**Hand-over after the visit to the farm-supply wholesaler**

The customer sells to smallholders and rural kitchens with no reliable power. They want a hand-cranked burr mill that clamps to a table and grinds dry maize, other grain and coffee. They expect to take 5,000 a year.

What they need:

- **Output:** 5 kg of dry maize an hour at 60 turns a minute.
- **Fineness:** anything from cracked grain to porridge meal under 0.5 mm, the meal in one pass if possible. The burr gap must go from touching to 3 mm and hold its setting.
- **Effort:** no more than 65 N of steady push on the handle. When grain jams, people lean on it with 150 N. Nothing may bend or break, and the mill must stay put.
- **Filling:** at least 0.9 litre of grain at a time.
- **Table:** tops from 15 to 30 mm thick, mostly wood, some stone. Their 65 mm high bowl must stand on the table under the outlet.
- **Height:** nothing, turning parts included, more than 400 mm above the table top, so that people can fill it sitting down.
- **Mass:** 4 kg at most, as it is carried home and put away after use.
- **Cleaning:** opened and emptied at home without tools. Fitting new burrs may take tools.
- **Surroundings:** damp kitchens and sheds, and washing by hand. Any finish that touches food must be free of lead.

Price: they will pay a price that leaves us a works cost of about 25 euros. That rules out anything fancy.

It will be made in our own small iron foundry and its machine shop. We have one coremaker, who is already busy, and no gear-cutting machines.

## Design

**What the brief means in numbers**

I assume that grinding maize takes 11 N m and pushes the burrs apart with 500 N. Both are estimates to be tested. A push of 65 N then needs a crank of at least 11 / 65 = 169 mm.

**Getting grain in, meal out and the hand round**

1. **Level shaft, crank beyond the table's edge.** A vertical shaft would swing even the shortest crank in a 338 mm circle over the filling opening. With a level shaft, the grain drops in from above and the meal falls from the burrs' rim. The shaft lies 123 mm above the table. The larger burr's radius is 49 mm, which leaves 74 mm for the bowl.

2. **Direct drive, 202 mm crank.** The push is 11 / 0.202 = 54 N. Gears would allow a shorter crank, but we can't cut them and the cost aim has no room for them. The arm steps outward 22 mm and passes the clamp's spine with 6.5 mm to spare at the widest burr gap.

3. **Sheet steel hopper.** Its cone has about 42,000 mm² of wall. In 0.6 mm sheet that is 0.2 kg; in 4 mm cast iron it is 1.2 kg. Even a cast hopper of only 0.9 litre would bring the mill to about 4.4 kg. The mouth is 116 mm inside and the rim stands 341 mm above the table.

**Keeping the burrs parallel**

4. **A bearing on each side of the burrs.** An overhung shaft would run only in the 25 mm rear bearing. With 0.1 mm of play, the gap could differ by 0.1 / 25 × 89 = 0.36 mm across the running burr. A yoke in front carries a second journal. Over 115 mm the same play gives 0.08 mm.

5. **A yoke that comes off by hand.** Two swing bolts with wing nuts hold it to slotted ears. Three turns free them, and no part comes loose. Two 4 mm dowels put the yoke back in place; one enters a round hole, the other a short slot. Both are on one side of the centre line, so the yoke fits one way only.

6. **Gap set from the shaft's end.** An M8 thumbscrew in the yoke pushes a 6 mm ball pressed into the shaft. One turn moves the burr 1.25 mm, and a wing nut locks the screw. The ball bears at a radius of about 1 mm, so 500 N of thrust costs only about 0.1 N m. Grain pressure opens the gap, so no spring is needed.

**Teeth that need no cutting**

7. **Cast iron burrs, chilled at the teeth.** Each has 60 ridges. Cutting them would mean 600,000 ridges a year, which the cost aim rules out. The teeth are cast against iron chills, which form them and turn them hard and white. Only the 0.9 mm tips and a plain ring outside them are ground. Twelve deep furrows crack the kernels first, and the faces close together toward a level outer band. The grooves run out about 2 mm inside the running burr's rim, so all the meal has to pass between the two plain rings.

8. **Running burr clamped square.** A thin M12 × 1.25 nut pulls its 19 mm seat onto the shaft's nose. At 20 N m the nut gives about 20 / (0.2 × 0.012) = 8 kN. Two lugs in cast pockets take the drive if a jam overcomes that grip.

9. **Auger.** It is 32 mm across with a 25 mm lead, in a ribbed 38 mm bore. The ribs stop the grain from merely going round. The flight makes one and a half turns, as two would run past the bore's end. Its foot is 9.2 mm thick, so that it draws from the sand at this lead. It sweeps 550 mm² × about 18.2 mm = 10.0 cm³ a turn.

**Staying on the table**

10. **A wide upper jaw.** 150 N at the top of the crank's circle acts 325 mm above the table, which is 49 N m of rocking. At 2 kN of clamping, the 78 mm jaw resists 2,000 × 0.039 = 78 N m. A jaw narrower than 49 mm would tip. The jaw is hollow in the middle and bears at its ends on 1 mm ribs, which bite into wood. A notch at each side takes a wood screw.

11. **M10 clamp screw from below.** A 59 mm handwheel turns it, and a loose pad spares the table. The opening runs from 13.5 to 37.5 mm.

**Materials and making, at 5,000 a year**

- **Body:** ductile iron EN-GJS-500-7, sand cast round the only core in the mill, so the coremaker makes one core per mill. The journals run directly in iron. The flange face, rear bearing and dowel holes are cut in one setting. The jaw's milled edges, all but those of the ribs, are filed blunt.
- **Auger shaft, yoke, crank, lock nut:** ductile iron EN-GJS-500-7, sand cast without cores, then machined at fits and threads. Grey iron would carry the crank's 98 MPa, but could snap when dropped.
- **Handwheel, crank nut:** grey iron EN-GJL-250, sand cast with draft.
- **Thumbscrew:** C45, drop forged, with a hardened point.
- **Hopper:** DC01, rolled from a flat sector and seam welded.
- **Swing bolts, clamp screw, grip pin:** C10C wire, cold headed.
- **Clamp pad and ferrule:** pressed from strip, the pad in C45 and hardened, the ferrule in DC01.
- **Grip:** beech, turned and varnished.
- **Finish:** 30 µm of lead-free tin on the hopper, thumbscrew and iron parts. Fits and threads stay bare.
- **Bought:** burr screws, burr nut, washers, wing nuts, dowels, spring pins, grooved pins, the ball, and a loose rubber sheet of 78 × 32 × 2 mm for stone tops, which isn't in the model yet.

**Assembly**

1. Press the dowels into the body. Rivet the clamp screw to its handwheel, run it into the lower jaw, put on the pad and flare the screw's tip over it.
2. Fit the hopper and drive its two grooved pins.
3. Screw on the fixed burr.
4. Press the ball into the shaft; fit the running burr, washer and nut. Slide the shaft in from the burr side.
5. Pin the swing bolts in the yoke and fit the thumbscrew with its lock nut. Set the yoke on the dowels and tighten the wing nuts evenly.
6. Crimp the ferrule on the grip and rivet the grip's pin into the crank.
7. Slide the crank onto its seat and clamp it against the shoulder with washer and nut. Check free turning and even burr contact.

**Check against the brief**

- **5 kg an hour:** to be tested under a full hopper. If the auger runs a fifth full, it feeds 10.0 cm³ × 3,600 turns × 0.72 g/cm³ × 0.2 = 5.2 kg. A 20 mm lead would feed only 3.8 kg, and would need to run 26% full.
- **Meal under 0.5 mm in one pass:** to be tested. Grooves still 1.2 mm deep at the running burr's rim would let grits through, so on both burrs they run out to nothing inside it. With 0.16 mm of variation there, the gap can be set up to 0.5 − 0.16 = 0.34 mm. The plain rings may pass less meal; output at that gap needs a trial, and so do other grain and coffee.
- **Gap 0 to 3 mm, held:** range met, 0 to 4 mm. Holding is to be tested. With the seat's own error, I estimate 0.16 mm of variation round the rim.
- **65 N push:** 54 N at the assumed torque; to be tested.
- **150 N in a jam, strength:** to be tested. The worst place is the edge of the crank seat's flat, at an estimated 225 MPa against a yield of 320. In the body it is the upper jaw's root, at an estimated 186 MPa. Grey iron has a strength of about 225 at that thickness, which is too close for a brittle iron. So the body is cast in dearer EN-GJS-500-7, which yields at 320.
- **150 N in a jam, staying put:** to be tested. The push twists the clamp with 150 × 0.102 = 15 N m. On smooth stone, friction at the jaw gives only about 2,000 × 0.2 × 0.031 = 12 N m, so the mill may turn there. A rubber sheet must therefore come in the box, and the instructions must say to lay it under the jaw on stone: at 0.5 friction it holds 31 N m. On wood the ribs help.
- **0.9 litre:** met, 1.1 litres with the throat.
- **Tops of 15 to 30 mm:** met, 13.5 to 37.5 mm.
- **65 mm bowl:** met, 74 mm.
- **400 mm height:** met, 341 mm.
- **4 kg:** met, 3.5 kg.
- **Cleaning without tools:** to be tested. The crank must come off before the shaft slides out. A tapered seat might stick and need a tap, so the 13.5 mm seat is parallel, and the nut clamps the hub against a shoulder. A jam puts 150 × 0.202 = 30 N m on the seat's flat, an estimated 225 MPa at its edge against a yield of 320. The flat needs a wear test.
- **Lead-free finish:** met. The bare fits need drying and a little edible oil. Whether they and the blackened clamp screw stand damp sheds and hand washing isn't shown; that needs a rust trial.
- **25 euros:** not costed. Direct drive, cast teeth, plain iron bearings and a single core serve it.

One more point for the first batch: the burr teeth must be measured for hardness (50 HRC or more).

design.py (build123d, millimetres) builds the pieces and their assembly, and ends with product, the parts list, where each made piece names the folder of its shop programs. Its other words: bodies: what moves as one, the first standing still; joins: how the copies of a body hold; joints: a tree, each at 0 in the pose drawn; after: joints that move first; holds_by: the pair that keeps a setting, or hand, or load; lifted: off the floor for this move; stops: copies that meet at the end of a range; followers: pushed along until they touch; order: each copy with the way it comes from, and how far; show: about six seconds of the product at work; stands: false if it is held, hung or bolted down; mounted: what a wall, door or bench holds; comes_out: pulls right out; pushed: stays until it is moved on; yearly: how many are made in a year; spec: the ratings, loads, sizes and flows of such a product. Part 1 of 2:

FILE: design.py
"""Hand-crank burr mill with a table clamp, lying on its side: hopper toward +x, crank toward +y."""
import math

from build123d import *


# Stations along the shaft count from the body's flange face toward the crank,
# stations up the mill from the shaft's axis toward the hopper.
DRAFT, FORGE_DRAFT = 1.5, 5
STOCK, GRIND_STOCK = 1.5, 0.4  # on cast faces that are cut, or only ground
PITCH = {5: 0.8, 6: 1.0, 8: 1.25, 10: 1.5, 12: 1.25}  # ISO metric threads: coarse, but M12 is fine
HOLE = {5: 5.5, 6: 6.6}  # their clearance holes

# Body: barrel, flange and ears
BARREL_D, BARREL_END = 46, 47
BOSS_D, BOSS_END = 28, 69
FLANGE_D, FLANGE_T = 86, 9
EAR_W, EAR_TIP, EAR_T, EAR_SEAT_D = 22, 71, 8, 25
BOLT, BOLT_Z, SLOT_END = 6, 64, 60.5  # the lower ear, bolt and wing nut mirror the upper ones
DOWEL_D, DOWEL_L, DOWEL_OUT, DOWEL_X, DOWEL_Z = 4, 12, 4.5, -7, 56  # ISO 2338; both on one side, so the yoke fits one way only
OIL_D, OIL_AT, OIL_ANGLE = 2.5, 58.5, 50
REAR_D, JOURNAL_PLAY = 15, 0.1
BORE_D, BORE_END, BORE_CONE = 38, 42, 3
BORE_RIB_D, BORE_RIB_TIP, BORE_RIB_ANGLES = 9, 17.5, (120, 180, 240)  # keep the grain from going round

# Body: throat and hopper seat
THROAT_D, THROAT_Y = 43, 22.5
SEAT_D, SEAT_X = 77.5, 65
THROAT_WALL, SPIGOT_D, SPIGOT_END, SPIGOT_BORE = 4.5, 74.5, 77, 66

# Body: leg and clamp
WEB_T, RIB_W, RIB_T = 10, 21, 5
LEG_X, LEG_FRONT, LEG_BACK, LEG_R, LEG_ROOT = -41.5, 62, 88.5, 26, 65
SPINE_FRONT, SPINE_BACK, SPINE_END, SPINE_R = 77.5, 98.5, -187, 12
LEG_BENDS, SPINE_BENDS = (-24, -52), (-102, -114)  # where the back of the web turns
JAW_X, JAW_T, JAW_W, JAW_FRONT, JAW_BACK = -123, 6, 78, 43, 75
JAW_CROWN, JAW_ROOT_R, JAW_ROOT_L = 3, 8, 14  # the jaw thickens toward the middle of its width, and blends into the spine underneath
NOTCH_W, NOTCH_Y, NOTCH_Z = 10, 61, 33
JAW_GROOVES, JAW_GROOVE_W, JAW_RIB_W, JAW_RIB_H = 5, 6, 1, 0.8  # the ribs between them bite the table
JAW_HOLLOW_W, JAW_HOLLOW_R = 40, 9  # the jaw bears at its ends
LUG_D, LUG_TOP, LUG_BOTTOM, CLAMP_Y = 22, -166, -188, 58  # the lower jaw's threaded boss

# Hopper
COLLAR_D, COLLAR_H = 75, 13
HOPPER_H, MOUTH_D, CURL_R = 153.5, 116, 1.5
SHEET, CURL_ANGLE = 0.6, 270
DRIVE_PIN_D, DRIVE_PIN_L, DRIVE_PIN_HOLE = 3, 6, 3.3  # grooved pin ISO 8746
DRIVE_PIN_HEAD, DRIVE_PIN_HEAD_H = 5.2, 1.8
DRIVE_PIN_UP, DRIVE_PIN_ANGLES = 6, (155, 335)  # the second, opposite the first

# Burrs
GAP = 1  # as it is set
FIXED_D, FIXED_RIM_T, FIXED_FACE_D, FIXED_T = 98, 3.5, 91, 6.5
RUNNER_D, RUNNER_RIM_T, RUNNER_HUB_D, RUNNER_T = 89, 5.5, 26, 12
RUNNER_BACK = (16, -10.5, 3), (26, -7.5, 10)  # the sweep of its back from hub to rim
EYE_D, LAND_R, DISH = 38, 36, 0.1  # inside the level land the face falls so much a millimetre
TEETH, TOOTH_OFFSET, TOOTH_TIP, TOOTH_FLANKS = 60, 12, 0.9, (15, 40)  # ridges with a ground tip, steep where they cut
TOOTH_HEIGHTS = (17, 0.6), (25, 1.4), (34, 1.8), (42, -GRIND_STOCK - 0.1)  # along a ridge; the grooves run out inside the rim, so that the gap sets the finest meal
FURROWS, FURROW_W, FURROW_H, FURROW_OFFSET = 12, 9, 5.5, 5
CUP_D, CUP_DEPTH, RUNNER_BORE, RUNNER_PLAY = 31, 5.4, 12.5, 0.04  # the cup takes the auger's nose
RUNNER_SEAT_D = 19  # the faced boss in the cup, which the burr nut clamps to the auger's nose
DOG_W, DOG_H, DOG_R = 8, 5.3, 7  # the two driving lugs
BURR_SCREW, BURR_SCREW_L, BURR_SCREW_HEAD = 5, 12, 11.2  # ISO 10642
BURR_SCREWS, BURR_SCREW_R, BURR_SCREW_SUNK = 3, 30, 2
BURR_TAP_DEPTH, BURR_DRILL_DEPTH = 11.5, 13

# Auger shaft
AUGER_D, ROOT_D, LEAD, HALF_TURNS, AUGER_END = 32, 18, 25, 3, 40
FLIGHT_START, FLIGHT_CREST, FLIGHT_FOOT = -5.5, 4, 9.2
NOSE_D, NOSE_L, NOSE_PLAY, POCKET_W = 26, 7, 1, 10
POCKET_FLOOR = 7.5  # from the axis; left as cast, clear of the lugs' inner corners, so that their flanks drive
FRONT_D, SHAFT_TIP = 10, -46
BALL_D, BALL_OUT, BALL_TIGHT, BALL_DRILL, BALL_POINT, CENTRE_D = 6, 1.5, 0.03, 5.8, 118, 6.4  # pressed into the tip, past its middle
CRANK_SEAT_D, CRANK_FLAT, SEAT_PLAY = 13.5, 4.8, 0.04  # parallel, so that the crank comes off by hand; the nut clamps the hub against the journal's shoulder
SEAT_RELIEF_D = 5  # the hole's corners are cleared by the cutter
STUD = 8
WAVE_BORE, WAVE_D, WAVE_T = 8.4, 16, 0.5  # DIN 137 M8, pressed flat under the crank nut
WASHER_BORE, WASHER_D, WASHER_T = 13, 24, 2.5  # ISO 7089 M12
BURR_NUT, BURR_NUT_AF, BURR_NUT_H = 12, 18, 6  # ISO 4035; right-handed, so the burr's drag tightens it

# Yoke and swing bolts
YOKE_W, YOKE_IN, YOKE_OUT, FOOT_T, FORK_DEPTH = 23, 51, 57, 9, 11
BRIDGE_IN, BRIDGE_OUT, YOKE_END, YOKE_BOSS_D, YOKE_OIL_AT = 31, 38.5, 62, 20, 48
YOKE_RIB_T, YOKE_RIB_END, SOCKET_END = 10, 48, 51
DOWEL_PLAY, DOWEL_SLOT, DOWEL_DEPTH = 0.03, 1, 6  # one foot has a round hole, the other a short slot
BOLT_EYE_D, BOLT_EYE_W, BOLT_EYE_HOLE, BOLT_L = 10, 6.2, 4.3, 24
PIVOT_D, PIVOT_L, PIVOT_WALL, PIVOT_CHAMFER, PIVOT_SLOT = 4, 20, 0.8, 0.75, 0.48  # spring pin ISO 8752
WING_NUT_SPAN, WING_NUT_H, WING_NUT_T, WING_NUT_TURN = 33, 17, 2.3, 90  # DIN 315 M6
WING_NUT_BOSS, WING_NUT_NOSE, WING_NUT_DEEP = 13, 10, 8

# Thumbscrew and lock nut
ADJUSTER, PADDLE_AT, PADDLE_TURN = 8, -91, 68
PADDLE_W, PADDLE_H, PADDLE_T = 25, 18, 5
POINT_D, POINT_L, DIMPLE_D, DIMPLE_ANGLE = 6, 2, 4, 140  # the hard point and its seat for the ball
LOCK_D, LOCK_H, LOCK_TURN = 20, 9.5, 21
WING_D, WING_R, WING_UP, WING_T = 16, 16.5, 8.5, 4.5

# Crank, its round nut, and the grip
CRANK_R, CRANK_TURN = 202, -6.5
HUB_AT, HUB_L, HUB_D, HUB_END_D = 78.5, 21, 33.5, 29
ARM_T, ARM_LOW, ARM_HIGH, ARM_BENDS, ARM_BEND_R = 10, 12.5, 34.5, (31, 69), 45
ARM_W = 17
END_D, END_T, END_BOSS_D, END_BOSS_H = 22, 12, 15, 3
KNOB_D, KNOB_T, KNOB_NECK_D, KNOB_H = 34, 7, 26, 10.5
GRIP_L, GRIP_D, GRIP_NECK_D, GRIP_BEAD_D = 81, 26, 18.5, 22
GRIP_NECK_AT, GRIP_BELLY_AT = 27, 58
FERRULE_D, FERRULE_L, FERRULE_R = 18, 7.5, 1.8
PIN_HEAD_D, PIN_HEAD_H, PIN_TAIL_D, PIN_TAIL_H = 13, 3, 11.5, 2.5
GRIP_BORE, GRIP_PLAY, FERRULE_T, FERRULE_TIGHT = 10.5, 0.5, 0.6, 0.09
CRIMP_L, CRIMP_DEPTH = 1.5, 0.6  # the ferrule's rim is rolled into a groove
PIN_D, PIN_TENON_D, PIN_HOLE = 10, 8, 8.1

# Clamp screw, handwheel and pad
CLAMP, WHEEL_X, PAD_X = 10, -214, -158
WHEEL_D, WHEEL_T, WHEEL_RIM, WHEEL_WEB, WHEEL_HUB_D = 59, 10, 5.5, 3.6, 18
WHEEL_HOLES, WHEEL_HOLE_D, WHEEL_HOLE_R, WHEEL_TURN = 6, 9.5, 17, 8
FLUTES, FLUTE_D, FLUTE_DEPTH = 18, 14, 1.1
PAD_D, PAD_T, PAD_H, PAD_FLOOR_D, PAD_DISH_D = 31, 2, 5.5, 14, 24
FLARE_D, FLARE_H = 8, 1.5  # the screw's hollow tip, spread over the pad
SQUARE, SQUARE_D, SQUARE_HOLE = 7, 9, 7.1  # the tenon that drives the screw, and its hole in the handwheel
CLAMP_HEAD_D, CLAMP_HEAD_H = 12, 2.5
TIP_D, TIP_BORE, PAD_PLAY = 6, 5, 0.3  # the tip is hollow only beyond the pad, so it can't swell in the pad's hole

# Worked out from the above
AXIS_HEIGHT = BOLT_Z + WING_NUT_SPAN / 2
RUNNER_AT = -FIXED_T - GAP
NOSE_AT = RUNNER_AT - CUP_DEPTH + NOSE_PLAY
WASHER_AT = RUNNER_AT - RUNNER_T
BURR_NUT_AT = WASHER_AT - WASHER_T
THREAD_END = BURR_NUT_AT - BURR_NUT_H
CRANK_SEAT_END = HUB_AT + HUB_L - 3
KNOB_AT = HUB_AT + HUB_L + WAVE_T
STUD_END = KNOB_AT + KNOB_H
BALL_AT = SHAFT_TIP - BALL_OUT + BALL_D / 2
BALL_FLOOR = BALL_AT + BALL_D / 2 / math.sin(math.radians(BALL_POINT / 2))
BALL_CONE = BALL_FLOOR - BALL_DRILL / 2 / math.tan(math.radians(BALL_POINT / 2))
FLAT_W = math.sqrt(CRANK_SEAT_D**2 - 4 * CRANK_FLAT**2)
JAW_GROOVE_Y = [JAW_BACK - (k + 1) * (JAW_GROOVE_W + JAW_RIB_W) for k in range(JAW_GROOVES)]
DIMPLE_DEPTH = DIMPLE_D / 2 / math.tan(math.radians(DIMPLE_ANGLE / 2))
ADJUSTER_TIP = BALL_AT - BALL_D / 2 / math.sin(math.radians(DIMPLE_ANGLE / 2)) + DIMPLE_DEPTH
PADDLE_UP = ADJUSTER_TIP - PADDLE_AT
ADJUSTER_THREAD = PADDLE_UP - PADDLE_H / 2 - 5
PIVOT_AT = FOOT_T / 2
END_TOP = ARM_HIGH + END_T / 2
END_BOTTOM = END_TOP - END_T - END_BOSS_H
PIN_TENON_L, PIN_L = END_TOP - END_BOTTOM, GRIP_L + 2 * GRIP_PLAY
CLAMP_L = PAD_X - WHEEL_X
FLARE_AT = CLAMP_L + PAD_T + PAD_PLAY
SLOPE = math.tan(math.radians(DRAFT))
BASE, TOP = (Align.CENTER, Align.CENTER, Align.MIN), (Align.CENTER, Align.CENTER, Align.MAX)

# Places in the body's frame; the first three turn a piece's z that way
TO_CRANK, TO_YOKE, TO_HOPPER = Rot(-90, 0, 0), Rot(90, 0, 0), Rot(0, 90, 0)
THROAT = Pos(0, THROAT_Y, 0) * TO_HOPPER
HOPPER = THROAT * Pos(0, 0, SEAT_X)
LUG = Pos(0, CLAMP_Y, 0) * TO_HOPPER
BODY_OIL = Pos(0, OIL_AT, 0) * Rot(0, OIL_ANGLE, 0)
FIXED = Pos(0, -FIXED_T, 0) * TO_YOKE
YOKE = Location(Plane((0, 0, 0), x_dir=(0, 0, 1), z_dir=(1, 0, 0)))
SCREW_PLACES = PolarLocations(BURR_SCREW_R, BURR_SCREWS, start_angle=180).locations
DOWEL_PLACES = [Pos(DOWEL_X, 0, z) * TO_CRANK for z in (DOWEL_Z, -DOWEL_Z)]
DRIVE_PIN_PLACES = [Rot(0, 0, angle) * Pos(COLLAR_D / 2 + SHEET, 0, DRIVE_PIN_UP) * TO_HOPPER for angle in DRIVE_PIN_ANGLES]


def outline(*corners):
    """A face through corners (x, y), or (x, y, radius) where they are rounded."""
    with BuildSketch() as face:
        Polygon(*[corner[:2] for corner in corners], align=None)
        for x, y, *radius in corners:
            if radius:
                fillet(face.vertices().sort_by_distance((x, y, 0))[0], radius[0])
    return face.sketch


def mirrored(*corners):
    """The corners of one half, and of its mirror image across x = 0."""
    return [*corners, *[(-x, *rest) for x, *rest in reversed(corners) if x]]


def revolved(*corners):
    """A round body about z, from corners (r, z) or (r, z, radius)."""
    with BuildPart() as solid:
        with BuildSketch(Plane.XZ):
            add(outline(*corners))
        revolve(axis=Axis.Z)
    return solid.part


def drafted(face, thickness, edge=0, angle=DRAFT):
    """A plate that narrows both ways from the parting at z = 0, with rounded edges."""
    with BuildPart() as plate:
        extrude(face, thickness / 2, dir=(0, 0, 1))
        draft(plate.faces().sort_by(Axis.Z)[1:-1], Plane.XY, angle)
        if edge:
            fillet(plate.edges().group_by(Axis.Z)[-1], edge)
        mirror(about=Plane.XY)
    return plate.part


def dome(d, height):
    """A rivet's round head, on z = 0."""
    with BuildPart() as head:
        with BuildSketch(Plane.XZ):
            with BuildLine():
                TangentArc((0, height), (d / 2, 0), tangent=(1, 0))
                Polyline((d / 2, 0), (0, 0), (0, height))
            make_face()
        revolve(axis=Axis.Z)
    return head.part


def waisted(d, length):
    """A cast hole or flute, narrowest at the parting at z = 0."""
    wide = d / 2 + length * SLOPE
    return revolved((0, -length / 2), (wide, -length / 2), (d / 2, 0), (wide, length / 2), (0, length / 2))


def body_leg():
    """The curved leg and the clamp's C: a web with a rib along its inner edge."""
    half, lug = RIB_T / 2, LUG_TOP - 1
    with BuildPart() as leg:
        add(drafted(outline(
            (LEG_X + 1 + half, 1, 3), (LEG_X - 2 + half, LEG_FRONT + half, LEG_R + half), (JAW_X + 3, LEG_FRONT + half, 4),
            (JAW_X + 3, SPINE_FRONT + half, 4), (lug - half, SPINE_FRONT + half, SPINE_R + half), (lug - half, CLAMP_Y - 4, 4),
            (SPINE_END, CLAMP_Y - 4, 4), (SPINE_END, SPINE_BACK, 7), (SPINE_BENDS[1], SPINE_BACK, 14), (SPINE_BENDS[0], LEG_BACK, 12),
            (LEG_BENDS[1], LEG_BACK, 60), (LEG_BENDS[0], LEG_ROOT, 15), (-RIB_T, LEG_ROOT, 4), (-RIB_T, 1, 4)), WEB_T, 2.5))
        add(drafted(outline(
            (LEG_X + 1, 1, 2.2), (LEG_X - 2, LEG_FRONT, LEG_R), (JAW_X + 14, LEG_FRONT, 7),
            (JAW_X + 11, JAW_FRONT + 6, 3), (JAW_X + 1, JAW_FRONT + 6, 2.2), (JAW_X + 1, SPINE_FRONT, 2),
            (lug, SPINE_FRONT, SPINE_R), (lug, CLAMP_Y - 2, 2.2), (lug - RIB_T, CLAMP_Y - 2, 2.2),
            (lug - RIB_T, SPINE_FRONT + RIB_T, SPINE_R + RIB_T), (JAW_X + 13, SPINE_FRONT + RIB_T, 6), (JAW_X + 19, LEG_FRONT + RIB_T, 8),
            (LEG_X - 2 + RIB_T, LEG_FRONT + RIB_T, LEG_R + RIB_T), (LEG_X + 1 + RIB_T, 1, 2.2)), RIB_W, 1.5))
        fillet([e for e in leg.edges(Select.NEW) if e.center().Y > (CLAMP_Y + 0.5 if e.center().X < lug else 3)], 3)
    return leg.part


def body_jaw():
    """The upper jaw: a wide plate, notched at each side for a wood screw."""
    side, top, under = JAW_W / 2, JAW_X + JAW_T, JAW_X - STOCK
    rib, ridge, end = RIB_W / 2, under - side * SLOPE, JAW_X - JAW_ROOT_L
    with BuildPart() as jaw:
        with BuildSketch(Plane.ZX):  # the blend into the spine's rib, behind the milled face
            add(outline(*mirrored((0, JAW_X), (side, JAW_X), (side, under), (rib + 0.5, ridge + (rib + 0.5) * SLOPE, JAW_ROOT_R), (rib - 0.5, end))))
        extrude(amount=SPINE_BACK)
        add(drafted(outline((JAW_X, JAW_BACK), (ridge, JAW_BACK), (end, SPINE_FRONT + 0.5), (end, SPINE_BACK), (JAW_X, SPINE_BACK)), JAW_W), mode=Mode.INTERSECT)
        with BuildSketch(Plane.XZ):
            add(outline((under, -side), (top, -side, 2), (top + JAW_CROWN, 0, 100), (top, side, 2), (under, side), (ridge, 0)))
        extrude(amount=-SPINE_BACK)
        with BuildSketch(Plane.ZY.offset(-JAW_X)):
            add(outline(*mirrored((0, JAW_FRONT), (side, JAW_FRONT + 1, 3), (side, NOTCH_Y - NOTCH_W / 2 - 0.5, 1.5),
                                  (NOTCH_Z - NOTCH_W / 2, NOTCH_Y - NOTCH_W / 2, 4), (NOTCH_Z - NOTCH_W / 2, NOTCH_Y + NOTCH_W / 2 - 1, 4),
                                  (side, NOTCH_Y + NOTCH_W / 2, 1.5), (side, NOTCH_Y + NOTCH_W + 1, 2), (NOTCH_Z - 5, SPINE_FRONT, 5), (0, SPINE_FRONT + 3))))
        extrude(amount=JAW_ROOT_L, both=True, mode=Mode.INTERSECT)
    return jaw.part


def body_casting():
    """The body's outside, as the two halves of the sand mould form it."""
    ear, face = EAR_W / 2 + 1.2, -STOCK - EAR_TIP * SLOPE
    with BuildPart() as body:
        add(TO_CRANK * revolved((0, face), (FLANGE_D / 2 + 0.3, face), (FLANGE_D / 2 - 1, FLANGE_T - 0.5, 1.5), (BARREL_D / 2 + 0.5, FLANGE_T + 0.5, 3),
                                (BARREL_D / 2, BARREL_END - 0.5, 2), (BOSS_D / 2, BARREL_END + 0.5, 3), (BOSS_D / 2, BOSS_END - 0.5, 2), (0, BOSS_END)))
        add(THROAT * revolved((0, 0), (THROAT_D / 2, 0), (THROAT_D / 2, SEAT_X - 5, 8), (SEAT_D / 2, SEAT_X - 3, 1), (SEAT_D / 2, SPIGOT_END - 0.3),
                              (SPIGOT_BORE / 2 - 1, SPIGOT_END), (0, SPIGOT_END)))
        fillet(body.edges(Select.NEW), 2)
        add(drafted(outline(*mirrored((ear, face - 3, 3), (ear, EAR_T + 2.3, 3))), 2 * EAR_TIP, 1, 1))
        fillet([e for e in body.edges(Select.NEW) if e.center().Y > 0], 2)
        with BuildSketch(Plane.ZY):  # draft on the flange's stock
            Polygon(*mirrored((0, face + 0.1), (EAR_TIP + 1, -STOCK), (EAR_TIP + 1, 3 * face)), align=None)
        extrude(amount=FIXED_D / 2, both=True, mode=Mode.SUBTRACT)
        add(body_leg())
        fillet(body.edges(Select.NEW), 2.5)
        add(body_jaw())
        fillet([e for e in body.edges(Select.NEW) if e.center().X > JAW_X + JAW_T], 3)
        add(LUG * revolved((0, LUG_BOTTOM - 0.4), (LUG_D / 2, LUG_BOTTOM, 3), (LUG_D / 2, LUG_TOP - 0.4, 1.5), (0, LUG_TOP)))
        fillet(body.edges(Select.NEW), 3)
    return body.part


def body_core(prints):
    """The ribbed barrel and the throat's funnel, running out past both mouths."""
    throat = THROAT_D / 2 - THROAT_WALL
    with BuildPart() as core:
        add(TO_CRANK * revolved((0, -prints), (BORE_D / 2, -prints), (BORE_D / 2, BORE_END, 1), (0, BORE_END + BORE_CONE)))
        with BuildSketch(Plane.XZ.offset(3 * STOCK)):
            with Locations(*[Rot(0, 0, angle) * Pos(BORE_RIB_TIP - STOCK + BORE_RIB_D / 2, 0) for angle in BORE_RIB_ANGLES]):
                Circle(BORE_RIB_D / 2)
        extrude(amount=-BORE_END - BORE_CONE - 3 * STOCK, mode=Mode.SUBTRACT)
        add(THROAT * revolved((0, 0), (throat, 0), (throat, SEAT_X - 6, 10), (SPIGOT_BORE / 2, SEAT_X + 6, 3),
                              (SPIGOT_BORE / 2, SPIGOT_END + prints), (0, SPIGOT_END + prints)))
    return core.part

def make_body():
    with BuildPart() as body:
        add(body_casting())
        add(body_core(4 * STOCK), mode=Mode.SUBTRACT)
        with Locations(TO_YOKE):  # flange face
            Box(FIXED_D, 2 * EAR_TIP + 2, 4 * STOCK, align=BASE, mode=Mode.SUBTRACT)
        with Locations((JAW_X, JAW_BACK, 0)):  # jaw face
            Box(4 * STOCK, JAW_W, JAW_W + 2, align=(Align.MAX, Align.MAX, Align.CENTER), mode=Mode.SUBTRACT)
        with Locations(*[(JAW_X, y, 0) for y in JAW_GROOVE_Y]):  # grooves between its ribs
            Box(2 * JAW_RIB_H, JAW_GROOVE_W, JAW_W + 2, align=(Align.CENTER, Align.MIN, Align.CENTER), mode=Mode.SUBTRACT)
        with BuildSketch(Plane.XZ):  # its hollow middle
            with Locations((JAW_X + JAW_RIB_H - JAW_HOLLOW_R, 0)):
                SlotCenterToCenter(JAW_HOLLOW_W, 2 * JAW_HOLLOW_R, rotation=90)
        extrude(amount=-JAW_BACK, mode=Mode.SUBTRACT)
        with BuildSketch(Plane(HOPPER)):  # spigot
            Circle(SEAT_D / 2 + 1)
            Circle(SPIGOT_D / 2, mode=Mode.SUBTRACT)
        extrude(amount=SPIGOT_END - SEAT_X, mode=Mode.SUBTRACT)
        for at, width in ((0, HOLE[BOLT]), (EAR_T, EAR_SEAT_D)):  # bolt slots, and seats for the wing nuts
            with BuildSketch(Plane.XZ.offset(-at)):
                with GridLocations(0, 2 * SLOT_END + EAR_SEAT_D, 1, 2):
                    SlotCenterToCenter(EAR_SEAT_D, width, rotation=90)
            extrude(amount=-EAR_T, mode=Mode.SUBTRACT)
        with Locations(TO_CRANK):  # rib tips and rear bearing
            Cylinder(BORE_RIB_TIP, BORE_END - 0.5, align=BASE, mode=Mode.SUBTRACT)
            Cylinder(REAR_D / 2, BOSS_END + 1, align=BASE, mode=Mode.SUBTRACT)
        with Locations(*[TO_YOKE * place for place in SCREW_PLACES]):
            Cylinder(BURR_SCREW / 2, BURR_TAP_DEPTH, align=TOP, mode=Mode.SUBTRACT)
            Cylinder((BURR_SCREW - PITCH[BURR_SCREW]) / 2, BURR_DRILL_DEPTH, align=TOP, mode=Mode.SUBTRACT)
        with Locations(*DOWEL_PLACES):
            Cylinder(DOWEL_D / 2, DOWEL_L, align=BASE, mode=Mode.SUBTRACT)
        with Locations(LUG * Pos(0, 0, LUG_TOP + 1)):
            Cylinder(CLAMP / 2, LUG_TOP - LUG_BOTTOM + 2, align=TOP, mode=Mode.SUBTRACT)
        with Locations(BODY_OIL):
            Cylinder(OIL_D / 2, BOSS_D, align=BASE, mode=Mode.SUBTRACT)
        with Locations(*[HOPPER * place for place in DRIVE_PIN_PLACES]):
            Hole(DRIVE_PIN_D / 2, 2 * DRIVE_PIN_L)
    return body.part


def hopper_line():
    """The hopper's inside in (r, z), from the collar's edge to the end of the curled rim."""
    lean = math.atan2(MOUTH_D - COLLAR_D, 2 * (HOPPER_H - CURL_R - COLLAR_H))
    rim = (MOUTH_D / 2, HOPPER_H - CURL_R)
    with BuildLine() as line:
        FilletPolyline((COLLAR_D / 2, 0), (COLLAR_D / 2, COLLAR_H), rim, radius=10)
        JernArc(rim, (math.sin(lean), math.cos(lean)), CURL_R, -CURL_ANGLE)
    return line.wire()


def make_hopper():
    with BuildPart() as hopper:
        with BuildSketch(Plane.XZ):
            make_face(hopper_line().offset_2d(SHEET, side=Side.RIGHT).edges())
        revolve(axis=Axis.Z)
        with Locations(*DRIVE_PIN_PLACES):
            Hole(DRIVE_PIN_HOLE / 2, DRIVE_PIN_L)
    return hopper.part


def burr_grooves():
    """For a face at z = 0, swept back against the turning: ramped furrows that crack and feed, and the grooves between the ridges."""
    with BuildPart() as furrow:
        with BuildSketch(Plane.YZ.offset(CUP_D / 2 - 3)):
            with Locations((-FURROW_OFFSET, -FURROW_H)):
                add(outline((0, 0, 1), (1.4 * FURROW_W, 2 * FURROW_H), (-0.6 * FURROW_W, 2 * FURROW_H)))
        run = LAND_R - CUP_D / 2 + 6
        extrude(amount=math.hypot(run, FURROW_H), dir=(run, 0, FURROW_H))
    steep, back = (math.tan(math.radians(angle)) for angle in TOOTH_FLANKS)
    top = GRIND_STOCK + 0.2
    with BuildPart() as tooth:
        for x, height in TOOTH_HEIGHTS:
            width = x * math.tau / TEETH - TOOTH_TIP
            with BuildSketch(Plane.YZ.offset(x)):
                with Locations((-TOOTH_OFFSET, min(0, math.hypot(x, TOOTH_OFFSET) - LAND_R) * DISH)):
                    Polygon((back * height - width / 2, -height), (width / 2 - steep * height, -height),
                            (width / 2 + steep * top, top), (-width / 2 - back * top, top), align=None)
        loft(ruled=True)
    return [[place * groove.part for place in PolarLocations(0, count)] for groove, count in ((furrow, FURROWS), (tooth, TEETH))]


def fixed_burr_casting():
    """Teeth up, with their tips at z = 0. The screws' seats are cast in, since no drill cuts the chilled teeth."""
    back, step, land = -FIXED_T - STOCK, FIXED_RIM_T - FIXED_T, LAND_R + GRIND_STOCK / DISH
    hole, mouth = HOLE[BURR_SCREW] / 2, BURR_SCREW_HEAD / 2 + BURR_SCREW_SUNK + GRIND_STOCK
    with BuildPart() as burr:
        add(revolved((EYE_D / 2 - 0.2, back), (FIXED_D / 2, back), (FIXED_D / 2 - 0.15, step, 0.5), (FIXED_FACE_D / 2 + 0.2, step, 0.8),
                     (FIXED_FACE_D / 2, GRIND_STOCK), (land, GRIND_STOCK), (EYE_D / 2, (EYE_D / 2 - LAND_R) * DISH)))
        for grooves in burr_grooves():
            add(grooves, mode=Mode.SUBTRACT)
        with Locations(*[place * Pos(0, 0, GRIND_STOCK) for place in SCREW_PLACES]):
            Cone(hole, mouth, mouth - hole, align=TOP, mode=Mode.SUBTRACT)
    return burr.part


def make_fixed_burr():
    with BuildPart() as burr:
        add(fixed_burr_casting())
        Cylinder(FIXED_D, FIXED_T, align=TOP, mode=Mode.INTERSECT)  # seat faced, teeth ground
        with Locations(*SCREW_PLACES):
            Hole(HOLE[BURR_SCREW] / 2)
    return burr.part


def driving_lug():
    """It stands on z = 0 and runs along y into the wall of the running burr's cup."""
    with BuildPart() as lug:
        with BuildSketch():
            with Locations((0, DOG_R)):
                RectangleRounded(DOG_W, CUP_D / 2 + 1 - DOG_R, 1, align=(Align.CENTER, Align.MIN))
        extrude(amount=DOG_H, taper=DRAFT)
        Box(DOG_W + 2, CUP_D + 4, 0.5, align=TOP)
        fillet(lug.faces().filter_by(Plane.XY).sort_by(Axis.Z)[1].inner_wires()[0].edges(), 0.7)
    return lug.part


def running_burr_casting():
    """Teeth up, with their tips at z = 0; two driving lugs and the seat's boss stand in the hub's cup."""
    back, land, lug = -RUNNER_T - STOCK, LAND_R + GRIND_STOCK / DISH, driving_lug()
    with BuildPart() as burr:
        add(revolved((0, back), (RUNNER_HUB_D / 2 - 0.5, back), *RUNNER_BACK,
                     (RUNNER_D / 2 - 0.6, -RUNNER_RIM_T - 0.4), (RUNNER_D / 2, -RUNNER_RIM_T), (RUNNER_D / 2 - 0.2, GRIND_STOCK), (land, GRIND_STOCK),
                     (CUP_D / 2 + 1, (CUP_D / 2 + 1 - LAND_R) * DISH), (CUP_D / 2 - 1, -CUP_DEPTH), (0, -CUP_DEPTH)))
        for grooves in burr_grooves():
            add(grooves, mode=Mode.SUBTRACT)
        with PolarLocations(0, 2):
            add(Pos(0, 0, -CUP_DEPTH) * lug)
        with BuildSketch(Plane.XY.offset(-CUP_DEPTH)):
            Circle(RUNNER_SEAT_D / 2 - 0.2)
        extrude(amount=NOSE_PLAY + STOCK, taper=2 * DRAFT)
    return burr.part


def make_running_burr():
    with BuildPart() as burr:
        add(running_burr_casting())
        Cylinder(RUNNER_D, RUNNER_T, align=TOP, mode=Mode.INTERSECT)  # hub faced, teeth ground
        CounterBoreHole(RUNNER_BORE / 2, RUNNER_SEAT_D / 2, CUP_DEPTH - NOSE_PLAY, RUNNER_T)
    return burr.part


def flight():
    """Half a turn. It runs square across the parting and steeper between, so that it draws from the sand."""
    root, foot, crest = ROOT_D / 2, FLIGHT_FOOT / 2, FLIGHT_CREST / 2
    section = outline((root - 0.5, -foot - 1.7), (root + 0.9, -foot, 2), (AUGER_D / 2, -crest, 1), (AUGER_D / 2, crest, 1), (root + 0.9, foot, 2), (root - 0.5, foot + 1.7))
    with BuildPart() as half_turn:
        for angle in range(0, 181, 15):
            rise = LEAD * (angle / 360 - math.sin(math.radians(2 * angle)) / (4 * math.pi))
            with BuildSketch(Plane(Pos(0, 0, rise) * Rot(0, 0, -angle) * TO_YOKE)):
                add(section)
        loft()
    return half_turn.part


def lug_pocket():
    """The room in the auger's nose for one of the running burr's lugs."""
    with BuildPart() as pocket:
        with BuildSketch(Plane.ZX.offset(POCKET_FLOOR)):
            with Locations((NOSE_AT - 1, 0)):
                RectangleRounded(2 * (DOG_H + 1.5), POCKET_W, 2.2)
        extrude(amount=NOSE_D / 2 - POCKET_FLOOR + 0.5, taper=-DRAFT)
        fillet(pocket.edges().group_by(Axis.Y)[0], 1.5)
    return pocket.part


def auger(front, rear):
    """The left-hand feed screw between two ends, which are given as corners (r, z)."""
    half_turn, pocket = flight(), lug_pocket()
    with BuildPart() as shaft:
        add(revolved(*front, (NOSE_D / 2, NOSE_AT + NOSE_L, 3), (ROOT_D / 2, NOSE_AT + NOSE_L + 3, 3), *rear))
        for k in range(HALF_TURNS):
            add(Pos(0, 0, FLIGHT_START + k * LEAD / 2) * Rot(0, 0, k * 180) * half_turn)
        with PolarLocations(0, 2):
            add(pocket, mode=Mode.SUBTRACT)
    return shaft.part


def auger_shaft_casting():
    front, burr, rear = FRONT_D / 2 + STOCK, RUNNER_BORE / 2 + STOCK, REAR_D / 2 + STOCK
    seat = CRANK_SEAT_D / 2 + STOCK
    return auger([(0, SHAFT_TIP - STOCK), (front, SHAFT_TIP - STOCK + 0.3), (front, THREAD_END - 3), (burr, THREAD_END - STOCK),
                  (burr, NOSE_AT - STOCK - 0.3), (NOSE_D / 2, NOSE_AT - STOCK)],
                 [(rear, HUB_AT + STOCK), (seat, HUB_AT + STOCK + 0.3), (seat, STUD_END + STOCK - 0.3), (0, STUD_END + STOCK)])


def burr_end():
    """Corners of the front journal, the burr nut's thread and the running burr's seat."""
    front, nut, burr = (FRONT_D - JOURNAL_PLAY) / 2, BURR_NUT / 2, (RUNNER_BORE - RUNNER_PLAY) / 2
    return [(front - 0.5, SHAFT_TIP), (front, SHAFT_TIP + 0.5), (front, THREAD_END), (nut - 0.8, THREAD_END), (nut, THREAD_END + 0.8),
            (nut, WASHER_AT + 0.5), (burr, WASHER_AT + 1), (burr, NOSE_AT)]


def make_auger_shaft():
    rear, seat, stud = (REAR_D - JOURNAL_PLAY) / 2, (CRANK_SEAT_D - SEAT_PLAY) / 2, STUD / 2
    ball, drill = (BALL_D - BALL_TIGHT) / 2, BALL_DRILL / 2
    with BuildPart() as shaft:
        add(auger([(0, BALL_FLOOR), (drill, BALL_CONE), (drill, BALL_CONE - 0.5), (ball, BALL_CONE - 0.5), (ball, SHAFT_TIP + CENTRE_D / 2 - ball),
                   (CENTRE_D / 2, SHAFT_TIP), *burr_end(), (NOSE_D / 2, NOSE_AT)],
                  [(ROOT_D / 2, AUGER_END), (rear, AUGER_END), (rear, HUB_AT), (seat, HUB_AT), (seat, CRANK_SEAT_END),
                   (stud, CRANK_SEAT_END), (stud, STUD_END - 1), (stud - 1, STUD_END), (0, STUD_END)]))
        with Locations((CRANK_FLAT - SEAT_PLAY / 2, 0, HUB_AT)):
            Box(CRANK_SEAT_D, CRANK_SEAT_D, HUB_L, align=(Align.MIN, Align.CENTER, Align.MIN), mode=Mode.SUBTRACT)
    return shaft.part


def yoke_casting():
    """The feet stand on y = 0, the boss points along y."""
    foot, end = -STOCK - 0.5, YOKE_END + STOCK
    with BuildPart() as yoke:
        add(drafted(outline(*mirrored((YOKE_IN, BRIDGE_IN, 4), (YOKE_IN, foot, 1.8), (EAR_TIP, foot, 1.8), (EAR_TIP, FOOT_T, 2), (YOKE_OUT, FOOT_T, 1.5),
                                      (YOKE_OUT, BRIDGE_OUT, 4), (0, BRIDGE_OUT + 3, 100))), YOKE_W, 1.2))
        add(drafted(outline(*mirrored((YOKE_IN + 2, BRIDGE_IN + 2, 2.5), (YOKE_IN + 2, BRIDGE_OUT, 2.5), (0, YOKE_RIB_END, 10))), YOKE_RIB_T, 2))
        add(TO_CRANK * revolved((0, BRIDGE_IN + 1), (YOKE_W / 2 - 0.5, BRIDGE_IN + 1), (YOKE_W / 2 + 2, BRIDGE_OUT + 2, 10), (YOKE_BOSS_D / 2 + 0.8, YOKE_RIB_END + 5, 30),
                                (YOKE_BOSS_D / 2, end - 0.3), (0, end)))
    return yoke.part


def make_yoke():
    with BuildPart() as yoke:
        add(yoke_casting())
        with Locations(TO_CRANK):
            Box(3 * EAR_TIP, 2 * YOKE_W, YOKE_END, align=BASE, mode=Mode.INTERSECT)  # feet and boss faced
            Cylinder(FRONT_D / 2, SOCKET_END, align=BASE, mode=Mode.SUBTRACT)
            Cylinder(ADJUSTER / 2, YOKE_END, align=BASE, mode=Mode.SUBTRACT)
        with BuildSketch(Plane.XZ):  # forks
            with GridLocations(2 * SLOT_END + EAR_SEAT_D, 0, 2, 1):
                SlotCenterToCenter(EAR_SEAT_D, HOLE[BOLT])
        extrude(amount=-FORK_DEPTH, mode=Mode.SUBTRACT)
        with BuildSketch(Plane.XZ):  # for the body's dowels
            with Locations((DOWEL_Z, DOWEL_X)):
                Circle((DOWEL_D + DOWEL_PLAY) / 2)
            with Locations((-DOWEL_Z, DOWEL_X)):
                SlotCenterToCenter(DOWEL_SLOT, DOWEL_D + DOWEL_PLAY)
        extrude(amount=-DOWEL_DEPTH, mode=Mode.SUBTRACT)
        with Locations((BOLT_Z, PIVOT_AT, 0), (-BOLT_Z, PIVOT_AT, 0)):
            Hole(PIVOT_D / 2)
        with Locations(Pos(0, YOKE_OIL_AT, 0) * TO_HOPPER):
            Cylinder(OIL_D / 2, YOKE_OUT, align=BASE, mode=Mode.SUBTRACT)
    return yoke.part


def make_swing_bolt():
    with BuildPart() as bolt:
        Sphere(BOLT_EYE_D / 2)
        Box(BOLT_EYE_W, 2 * BOLT_EYE_D, 2 * BOLT_EYE_D, mode=Mode.INTERSECT)
        add(revolved((0, 0), (BOLT / 2, 0), (BOLT / 2, BOLT_L - 0.6), (BOLT / 2 - 0.6, BOLT_L), (0, BOLT_L)))
        with Locations(TO_HOPPER):
            Hole(BOLT_EYE_HOLE / 2)
    return bolt.part


def thumbscrew(*end):
    """The oval head and its neck, on an end that is given as corners (r, z)."""
    neck = PADDLE_UP - PADDLE_H / 2
    with BuildPart() as screw:
        with BuildSketch(mode=Mode.PRIVATE) as oval:
            SlotOverall(PADDLE_W, PADDLE_H)
        add(Pos(0, 0, PADDLE_UP) * TO_YOKE * drafted(oval.sketch, PADDLE_T, 1.5, FORGE_DRAFT))
        add(revolved(*end, (ADJUSTER / 2, neck, 3), (1.5, neck + 5), (0, neck + 5)))
    return screw.part


def make_thumbscrew():
    return thumbscrew((0, DIMPLE_DEPTH), (DIMPLE_D / 2, 0), (POINT_D / 2, 0), (POINT_D / 2, POINT_L), (ADJUSTER / 2, POINT_L + 1))


def lock_nut_casting():
    r, low, high = WING_D / 2, WING_UP - WING_D / 2, WING_UP + WING_D / 2
    wing = outline((WING_R - r, low, 1.5), (WING_R + r, low, r - 0.2), (WING_R + r, high, r - 0.2), (WING_R - r, high, r - 0.2))
    with BuildPart() as nut:
        with PolarLocations(0, 2):
            add(TO_YOKE * drafted(wing, WING_T, 1.2))
        add(revolved((0, -STOCK), (LOCK_D / 2, -STOCK + 0.3), (LOCK_D / 2, LOCK_H - 0.3, 1.5), (0, LOCK_H)))
    return nut.part


def make_lock_nut():
    with BuildPart() as nut:
        add(lock_nut_casting())
        split(bisect_by=Plane.XY)
        Hole(ADJUSTER / 2)
    return nut.part


def crank_hole():
    """The parallel hole with one flat, from y = 0."""
    with BuildPart() as hole:
        with BuildSketch(Plane.XZ):
            Circle(CRANK_SEAT_D / 2)
            with Locations((CRANK_FLAT - 1, 0)):
                Rectangle(CRANK_SEAT_D, CRANK_SEAT_D, align=(Align.MIN, Align.CENTER), mode=Mode.SUBTRACT)
            with Locations((CRANK_FLAT - SEAT_RELIEF_D / 2, 0)):  # a slot along the flat clears its corners
                SlotCenterToCenter(FLAT_W, SEAT_RELIEF_D, rotation=90)
        extrude(amount=-HUB_L)
    return hole.part


def crank_casting():
    """The hub stands on y = 0 and the arm reaches along -x."""
    with BuildPart() as crank:
        with BuildLine() as path:
            FilletPolyline((0, ARM_LOW), (-ARM_BENDS[0], ARM_LOW), (-ARM_BENDS[1], ARM_HIGH), (-CRANK_R, ARM_HIGH), radius=ARM_BEND_R)
        with BuildSketch(Plane((0, ARM_LOW, 0), x_dir=(0, 0, 1), z_dir=(-1, 0, 0))):
            Ellipse(ARM_W / 2, ARM_T / 2)
        sweep(path=path.line)
        add(TO_CRANK * revolved((0, -STOCK - 0.4), (HUB_END_D / 2 - 0.5, -STOCK), (HUB_D / 2 + 1, HUB_L / 2, 30), (HUB_END_D / 2 - 0.5, HUB_L + STOCK), (0, HUB_L + STOCK + 0.4)))
        fillet(crank.edges(Select.NEW), 4)
        under = END_TOP - END_T
        add(Pos(-CRANK_R, 0, 0) * TO_CRANK * revolved(
            (0, END_BOTTOM - STOCK - 0.3), (END_BOSS_D / 2, END_BOTTOM - STOCK), (END_BOSS_D / 2, under - 0.5), (END_D / 2, under, 3), (END_D / 2, END_TOP - 0.3, 2.5),
            (FERRULE_D / 2 - 1, END_TOP - 0.2), (FERRULE_D / 2 - 1, END_TOP + STOCK), (0, END_TOP + STOCK + 0.3)))
    return crank.part

def make_crank():
    with BuildPart() as crank:
        add(crank_casting())
        for x, low, high, d in ((0, 0, HUB_L, HUB_D), (-CRANK_R, END_BOTTOM, END_TOP, END_D)):  # both bosses faced on both sides
            with Locations(Pos(x, low, 0) * TO_YOKE, Pos(x, high, 0) * TO_CRANK):
                Cylinder(d / 2, 2 * STOCK, align=BASE, mode=Mode.SUBTRACT)
        add(crank_hole(), mode=Mode.SUBTRACT)
        with Locations(Pos(-CRANK_R, 0, 0) * TO_CRANK):
            Cylinder(PIN_HOLE / 2, END_TOP, align=BASE, mode=Mode.SUBTRACT)
    return crank.part

def crank_nut_casting():
    neck, rim = KNOB_H - KNOB_T, KNOB_H - KNOB_T / 2
    with BuildPart() as nut:
        add(revolved((0, -STOCK), (KNOB_NECK_D / 2 - 0.3, -STOCK), (KNOB_NECK_D / 2, neck, 1), (KNOB_D / 2 + 0.9, rim, 3),
                     (KNOB_NECK_D / 2, KNOB_H, 3), (0, KNOB_H)))
    return nut.part


def make_crank_nut():
    with BuildPart() as nut:
        add(crank_nut_casting())
        split(bisect_by=Plane.XY)
        Hole(STUD / 2)
    return nut.part


def grip_corners():
    """The turned outline from the root to the end."""
    root = FERRULE_D / 2 - FERRULE_T + FERRULE_TIGHT / 2
    return [(root, FERRULE_T, FERRULE_R + 0.2), (root, FERRULE_L - CRIMP_L), (root - CRIMP_DEPTH, FERRULE_L), (root - CRIMP_DEPTH, FERRULE_L + 0.6),
            (GRIP_BEAD_D / 2, FERRULE_L + 0.6, 1.5), (GRIP_BEAD_D / 2, FERRULE_L + 4.5, 2),
            (GRIP_NECK_D / 2, FERRULE_L + 8, 10), (GRIP_NECK_D / 2, GRIP_NECK_AT, 80), (GRIP_D / 2 + 0.7, GRIP_BELLY_AT, 120),
            (GRIP_D / 2 - 1.3, GRIP_L - 4, 9), (PIN_HEAD_D / 2 + 0.5, GRIP_L)]


def make_grip():
    with BuildPart() as grip:
        add(revolved((0, FERRULE_T), *grip_corners(), (0, GRIP_L)))
        Hole(GRIP_BORE / 2)
    return grip.part


def ferrule(crimp):
    out, inside, knee = FERRULE_D / 2, FERRULE_D / 2 - FERRULE_T, FERRULE_L - CRIMP_L
    with BuildPart() as cup:
        add(revolved((0, 0), (out, 0, FERRULE_R + FERRULE_T), (out, knee), (out - crimp, FERRULE_L),
                     (inside - crimp, FERRULE_L), (inside, knee), (inside, FERRULE_T, FERRULE_R), (0, FERRULE_T)))
        Hole(GRIP_BORE / 2)
    return cup.part


def make_ferrule():
    return ferrule(CRIMP_DEPTH)


def grip_pin_corners(tenon):
    """From the tenon's end to the crown of the head; the shoulder is at z = 0."""
    return [(0, -tenon), (PIN_TENON_D / 2, -tenon), (PIN_TENON_D / 2, 0), (PIN_D / 2, 0), (PIN_D / 2, PIN_L), (PIN_HEAD_D / 2, PIN_L),
            (PIN_HEAD_D / 2, PIN_L + 1), (PIN_D / 4, PIN_L + PIN_HEAD_H, 6), (0, PIN_L + PIN_HEAD_H)]


def make_grip_pin():
    with BuildPart() as pin:
        add(revolved(*grip_pin_corners(PIN_TENON_L)))
        add(Pos(0, 0, -PIN_TENON_L) * Rot(180, 0, 0) * dome(PIN_TAIL_D, PIN_TAIL_H))  # peened
    return pin.part


def clamp_screw(tail, tube):
    """The square tenon stands on z = 0; it is longer by what is peened over, and the tip by the tube that is flared."""
    with BuildPart() as screw:
        with BuildSketch(Plane.XY.offset(-tail)):
            Circle(SQUARE_D / 2)
            Rectangle(SQUARE, SQUARE, mode=Mode.INTERSECT)
        extrude(amount=tail + WHEEL_T)
        add(revolved((0, WHEEL_T), (CLAMP / 2, WHEEL_T), (CLAMP / 2, CLAMP_L), (TIP_D / 2, CLAMP_L), (TIP_D / 2, FLARE_AT), (0, FLARE_AT)))
        if tube:
            add(Pos(0, 0, FLARE_AT) * washer(TIP_BORE, TIP_D, tube))
    return screw.part


def flare():
    """The screw's hollow tip, spread by running the clamp up against a cone that lies on its upper jaw."""
    return revolved((TIP_BORE / 2, 0), (TIP_D / 2, 0), (FLARE_D / 2, FLARE_H - 0.3), (FLARE_D / 2 - 0.3, FLARE_H))


def make_clamp_screw():
    with BuildPart() as screw:
        add(clamp_screw(0, 0))
        add(Rot(180, 0, 0) * dome(CLAMP_HEAD_D, CLAMP_HEAD_H))  # peened tight on the handwheel, before it goes into the body
        add(Pos(0, 0, FLARE_AT) * flare())
    return screw.part


def handwheel_casting():
    """The parting is at z = 0, in the middle of the web."""
    hub, rim, face, web = WHEEL_HUB_D / 2, WHEEL_D / 2, WHEEL_T / 2, WHEEL_WEB / 2
    with BuildPart() as wheel:
        add(revolved((0, 0), (rim, 0), (rim - 0.25, face, 1.2), (rim - WHEEL_RIM + 0.5, face, 1.5), (rim - WHEEL_RIM, web, 1.2),
                     (hub + 0.5, web, 1.5), (hub, face, 1), (0, face)))
        mirror(about=Plane.XY)
        with PolarLocations(rim + FLUTE_D / 2 - FLUTE_DEPTH, FLUTES):
            add(waisted(FLUTE_D, WHEEL_T), mode=Mode.SUBTRACT)
        with PolarLocations(WHEEL_HOLE_R, WHEEL_HOLES):
            add(waisted(WHEEL_HOLE_D, WHEEL_T), mode=Mode.SUBTRACT)
    return wheel.part


def make_handwheel():
    with BuildPart() as wheel:
        add(handwheel_casting())
        Box(SQUARE_HOLE, SQUARE_HOLE, WHEEL_T, mode=Mode.SUBTRACT)
    return wheel.part


def pad_face(lift, rim=PAD_D / 2):
    """Corners of the dished pad's back (lift 0) or front (lift PAD_T), from the axis outward."""
    rise = PAD_H - PAD_T
    shift = lift * math.tan(math.atan2(rise, (PAD_DISH_D - PAD_FLOOR_D) / 2) / 2)
    return [(0, lift), (PAD_FLOOR_D / 2 - shift, lift, 4 * PAD_T - lift), (PAD_DISH_D / 2 - shift, rise + lift, 3 * PAD_T + lift), (rim, rise + lift)]


def make_clamp_pad():
    with BuildPart() as pad:
        add(revolved(*pad_face(0), *pad_face(PAD_T)[::-1]))
        Hole((TIP_D + PAD_PLAY) / 2)
    return pad.part


def make_burr_screw():
    r, head = BURR_SCREW / 2, BURR_SCREW_HEAD / 2
    with BuildPart() as screw:
        add(revolved((0, 0), (head, 0), (r, r - head), (r, -BURR_SCREW_L), (0, -BURR_SCREW_L)))
        with BuildSketch():
            RegularPolygon(1.5, 6, major_radius=False)
        extrude(amount=-2.2, mode=Mode.SUBTRACT)
    return screw.part


def make_hopper_rivet():
    with BuildPart() as pin:
        Cylinder(DRIVE_PIN_D / 2, DRIVE_PIN_L, align=TOP)
        add(dome(DRIVE_PIN_HEAD, DRIVE_PIN_HEAD_H))
    return pin.part


def make_pivot_pin():
    with BuildPart() as pin:
        Cylinder(PIVOT_D / 2, PIVOT_L, align=TOP)
        chamfer(pin.edges().filter_by(GeomType.CIRCLE), PIVOT_CHAMFER, PIVOT_WALL / 2)
        Hole(PIVOT_D / 2 - PIVOT_WALL)
        Box(PIVOT_SLOT, PIVOT_D, PIVOT_L, align=(Align.CENTER, Align.MAX, Align.MAX), mode=Mode.SUBTRACT)
    return pin.part


def make_wing_nut():
    with BuildPart() as nut:
        for side in (-1, 1):
            with BuildSketch(Plane.XZ):
                with Locations((side * (WING_NUT_SPAN / 2 - 0.3 * WING_NUT_H), 0.7 * WING_NUT_H)):
                    Circle(0.3 * WING_NUT_H)
                with Locations((side * WING_NUT_NOSE * 0.38, 0.5 * WING_NUT_DEEP)):
                    Circle(0.36 * WING_NUT_DEEP)
                make_hull()
            extrude(amount=WING_NUT_T / 2, both=True)
        fillet(nut.edges().group_by(Axis.Y)[0] + nut.edges().group_by(Axis.Y)[-1], 0.3 * WING_NUT_T)
        Cone(WING_NUT_BOSS / 2, WING_NUT_NOSE / 2, WING_NUT_DEEP, align=BASE)
        Hole(BOLT / 2)
    return nut.part


def washer(bore, d, thickness):
    with BuildPart() as ring:
        Cylinder(d / 2, thickness, align=BASE)
        Hole(bore / 2)
    return ring.part


def make_burr_washer():
    return washer(WASHER_BORE, WASHER_D, WASHER_T)


def make_crank_washer():
    return washer(WAVE_BORE, WAVE_D, WAVE_T)


def make_burr_nut():
    flats, corners, bevel = BURR_NUT_AF / 2, BURR_NUT_AF / math.sqrt(3), 1.1
    with BuildPart() as nut:
        with BuildSketch():
            RegularPolygon(corners, 6)
        extrude(amount=BURR_NUT_H)
        add(revolved((0, 0), (flats - 0.1, 0), (corners + 0.1, bevel), (corners + 0.1, BURR_NUT_H - bevel), (flats - 0.1, BURR_NUT_H), (0, BURR_NUT_H)), mode=Mode.INTERSECT)
        Hole(BURR_NUT / 2)
    return nut.part


def make_yoke_dowel():
    with BuildPart() as pin:
        Cylinder(DOWEL_D / 2, DOWEL_L, align=BASE)
        chamfer(pin.edges().filter_by(GeomType.CIRCLE), DOWEL_D / 10)
    return pin.part


def make_thrust_ball():
    with BuildPart() as ball:
        Sphere(BALL_D / 2)
    return ball.part


if __name__ == "__main__":
    mill = Pos(0, 0, AXIS_HEIGHT)
    rotor = mill * Rot(0, CRANK_TURN, 0)
    handle = rotor * Pos(-CRANK_R, HUB_AT + END_TOP, 0) * TO_CRANK
    clamp = mill * LUG * Rot(0, 0, WHEEL_TURN)
    hopper_rivet, burr_screw, yoke_dowel = make_hopper_rivet(), make_burr_screw(), make_yoke_dowel()
    swing_bolt, pivot_pin, wing_nut = make_swing_bolt(), make_pivot_pin(), make_wing_nut()
    ears = [mill * Pos(0, 0, z) for z in (BOLT_Z, -BOLT_Z)]
    assembly = Compound(children=[
        mill * make_body(),  # Body-1
        mill * HOPPER * make_hopper(),  # Hopper-1
        *[mill * HOPPER * place * hopper_rivet for place in DRIVE_PIN_PLACES],  # Hopper rivet
        mill * FIXED * make_fixed_burr(),  # Fixed burr-1
        *[mill * FIXED * place * Pos(0, 0, -BURR_SCREW_SUNK) * burr_screw for place in SCREW_PLACES],  # Burr screw
        rotor * TO_CRANK * make_auger_shaft(),  # Auger shaft-1
        rotor * Pos(0, RUNNER_AT, 0) * TO_CRANK * make_running_burr(),  # Running burr-1
        rotor * Pos(0, WASHER_AT, 0) * TO_YOKE * make_burr_washer(),  # Burr washer-1
        rotor * Pos(0, BURR_NUT_AT, 0) * TO_YOKE * make_burr_nut(),  # Burr nut-1
        mill * Pos(0, BALL_AT, 0) * make_thrust_ball(),  # Thrust ball-1
        *[mill * place * Pos(0, 0, -DOWEL_OUT) * yoke_dowel for place in DOWEL_PLACES],  # Yoke dowel
        mill * YOKE * make_yoke(),  # Yoke-1
        *[ear * Pos(0, -PIVOT_AT, 0) * TO_CRANK * swing_bolt for ear in ears],  # Swing bolt
        *[ear * Pos(PIVOT_L / 2, -PIVOT_AT, 0) * TO_HOPPER * pivot_pin for ear in ears],  # Pivot pin
        *[ear * Pos(0, EAR_T, 0) * Rot(0, WING_NUT_TURN, 0) * TO_CRANK * wing_nut for ear in ears],  # Wing nut
        mill * Pos(0, ADJUSTER_TIP, 0) * Rot(0, PADDLE_TURN, 0) * TO_YOKE * make_thumbscrew(),  # Thumbscrew-1
        mill * Pos(0, -YOKE_END, 0) * Rot(0, LOCK_TURN, 0) * TO_YOKE * make_lock_nut(),  # Lock nut-1
        rotor * Pos(0, HUB_AT, 0) * make_crank(),  # Crank-1
        rotor * Pos(0, HUB_AT + HUB_L, 0) * TO_CRANK * make_crank_washer(),  # Crank washer-1
        rotor * Pos(0, KNOB_AT, 0) * TO_CRANK * make_crank_nut(),  # Crank nut-1
        handle * make_grip_pin(),  # Grip pin-1
        handle * Pos(0, 0, GRIP_PLAY) * make_grip(),  # Grip-1
        handle * Pos(0, 0, GRIP_PLAY) * make_ferrule(),  # Ferrule-1
        clamp * Pos(0, 0, WHEEL_X) * make_clamp_screw(),  # Clamp screw-1
        clamp * Pos(0, 0, WHEEL_X + WHEEL_T / 2) * make_handwheel(),  # Handwheel-1
        clamp * Pos(0, 0, PAD_X) * make_clamp_pad(),  # Clamp pad-1
    ])


def thread(male, d, start, end):
    return {"male": male, "d": d, "pitch": PITCH[d], "from": start, "to": end}


def made(folder, material, finish, **more):
    return {"folder": folder, "material": material, "finish": finish, **more}


IRON_TIN, SHEET_TIN, ZINC = "#636965 tin", "#574f42 tin", "#767d7a zinc"
SHAFT_AXIS, CLAMP_AXIS = [0, 0, AXIS_HEIGHT], [LUG_TOP, CLAMP_Y, AXIS_HEIGHT]
GRIP_AXIS = list((Pos(0, 0, AXIS_HEIGHT) * Rot(0, CRANK_TURN, 0) * Pos(-CRANK_R, HUB_AT + END_TOP, 0)).position)
SIDES = {1: 1, 2: -1}  # the upper and the lower swing bolt

# The ends of the moves
SHAFT_OUT = BRIDGE_IN + THREAD_END
YOKE_OFF, BOLT_IN, BOLT_OUT = 25, -16, 163
NUT_SLACK, NUT_OFF = 3 * 360, 360 * (BOLT_L - PIVOT_AT - EAR_T + 1) / PITCH[BOLT]
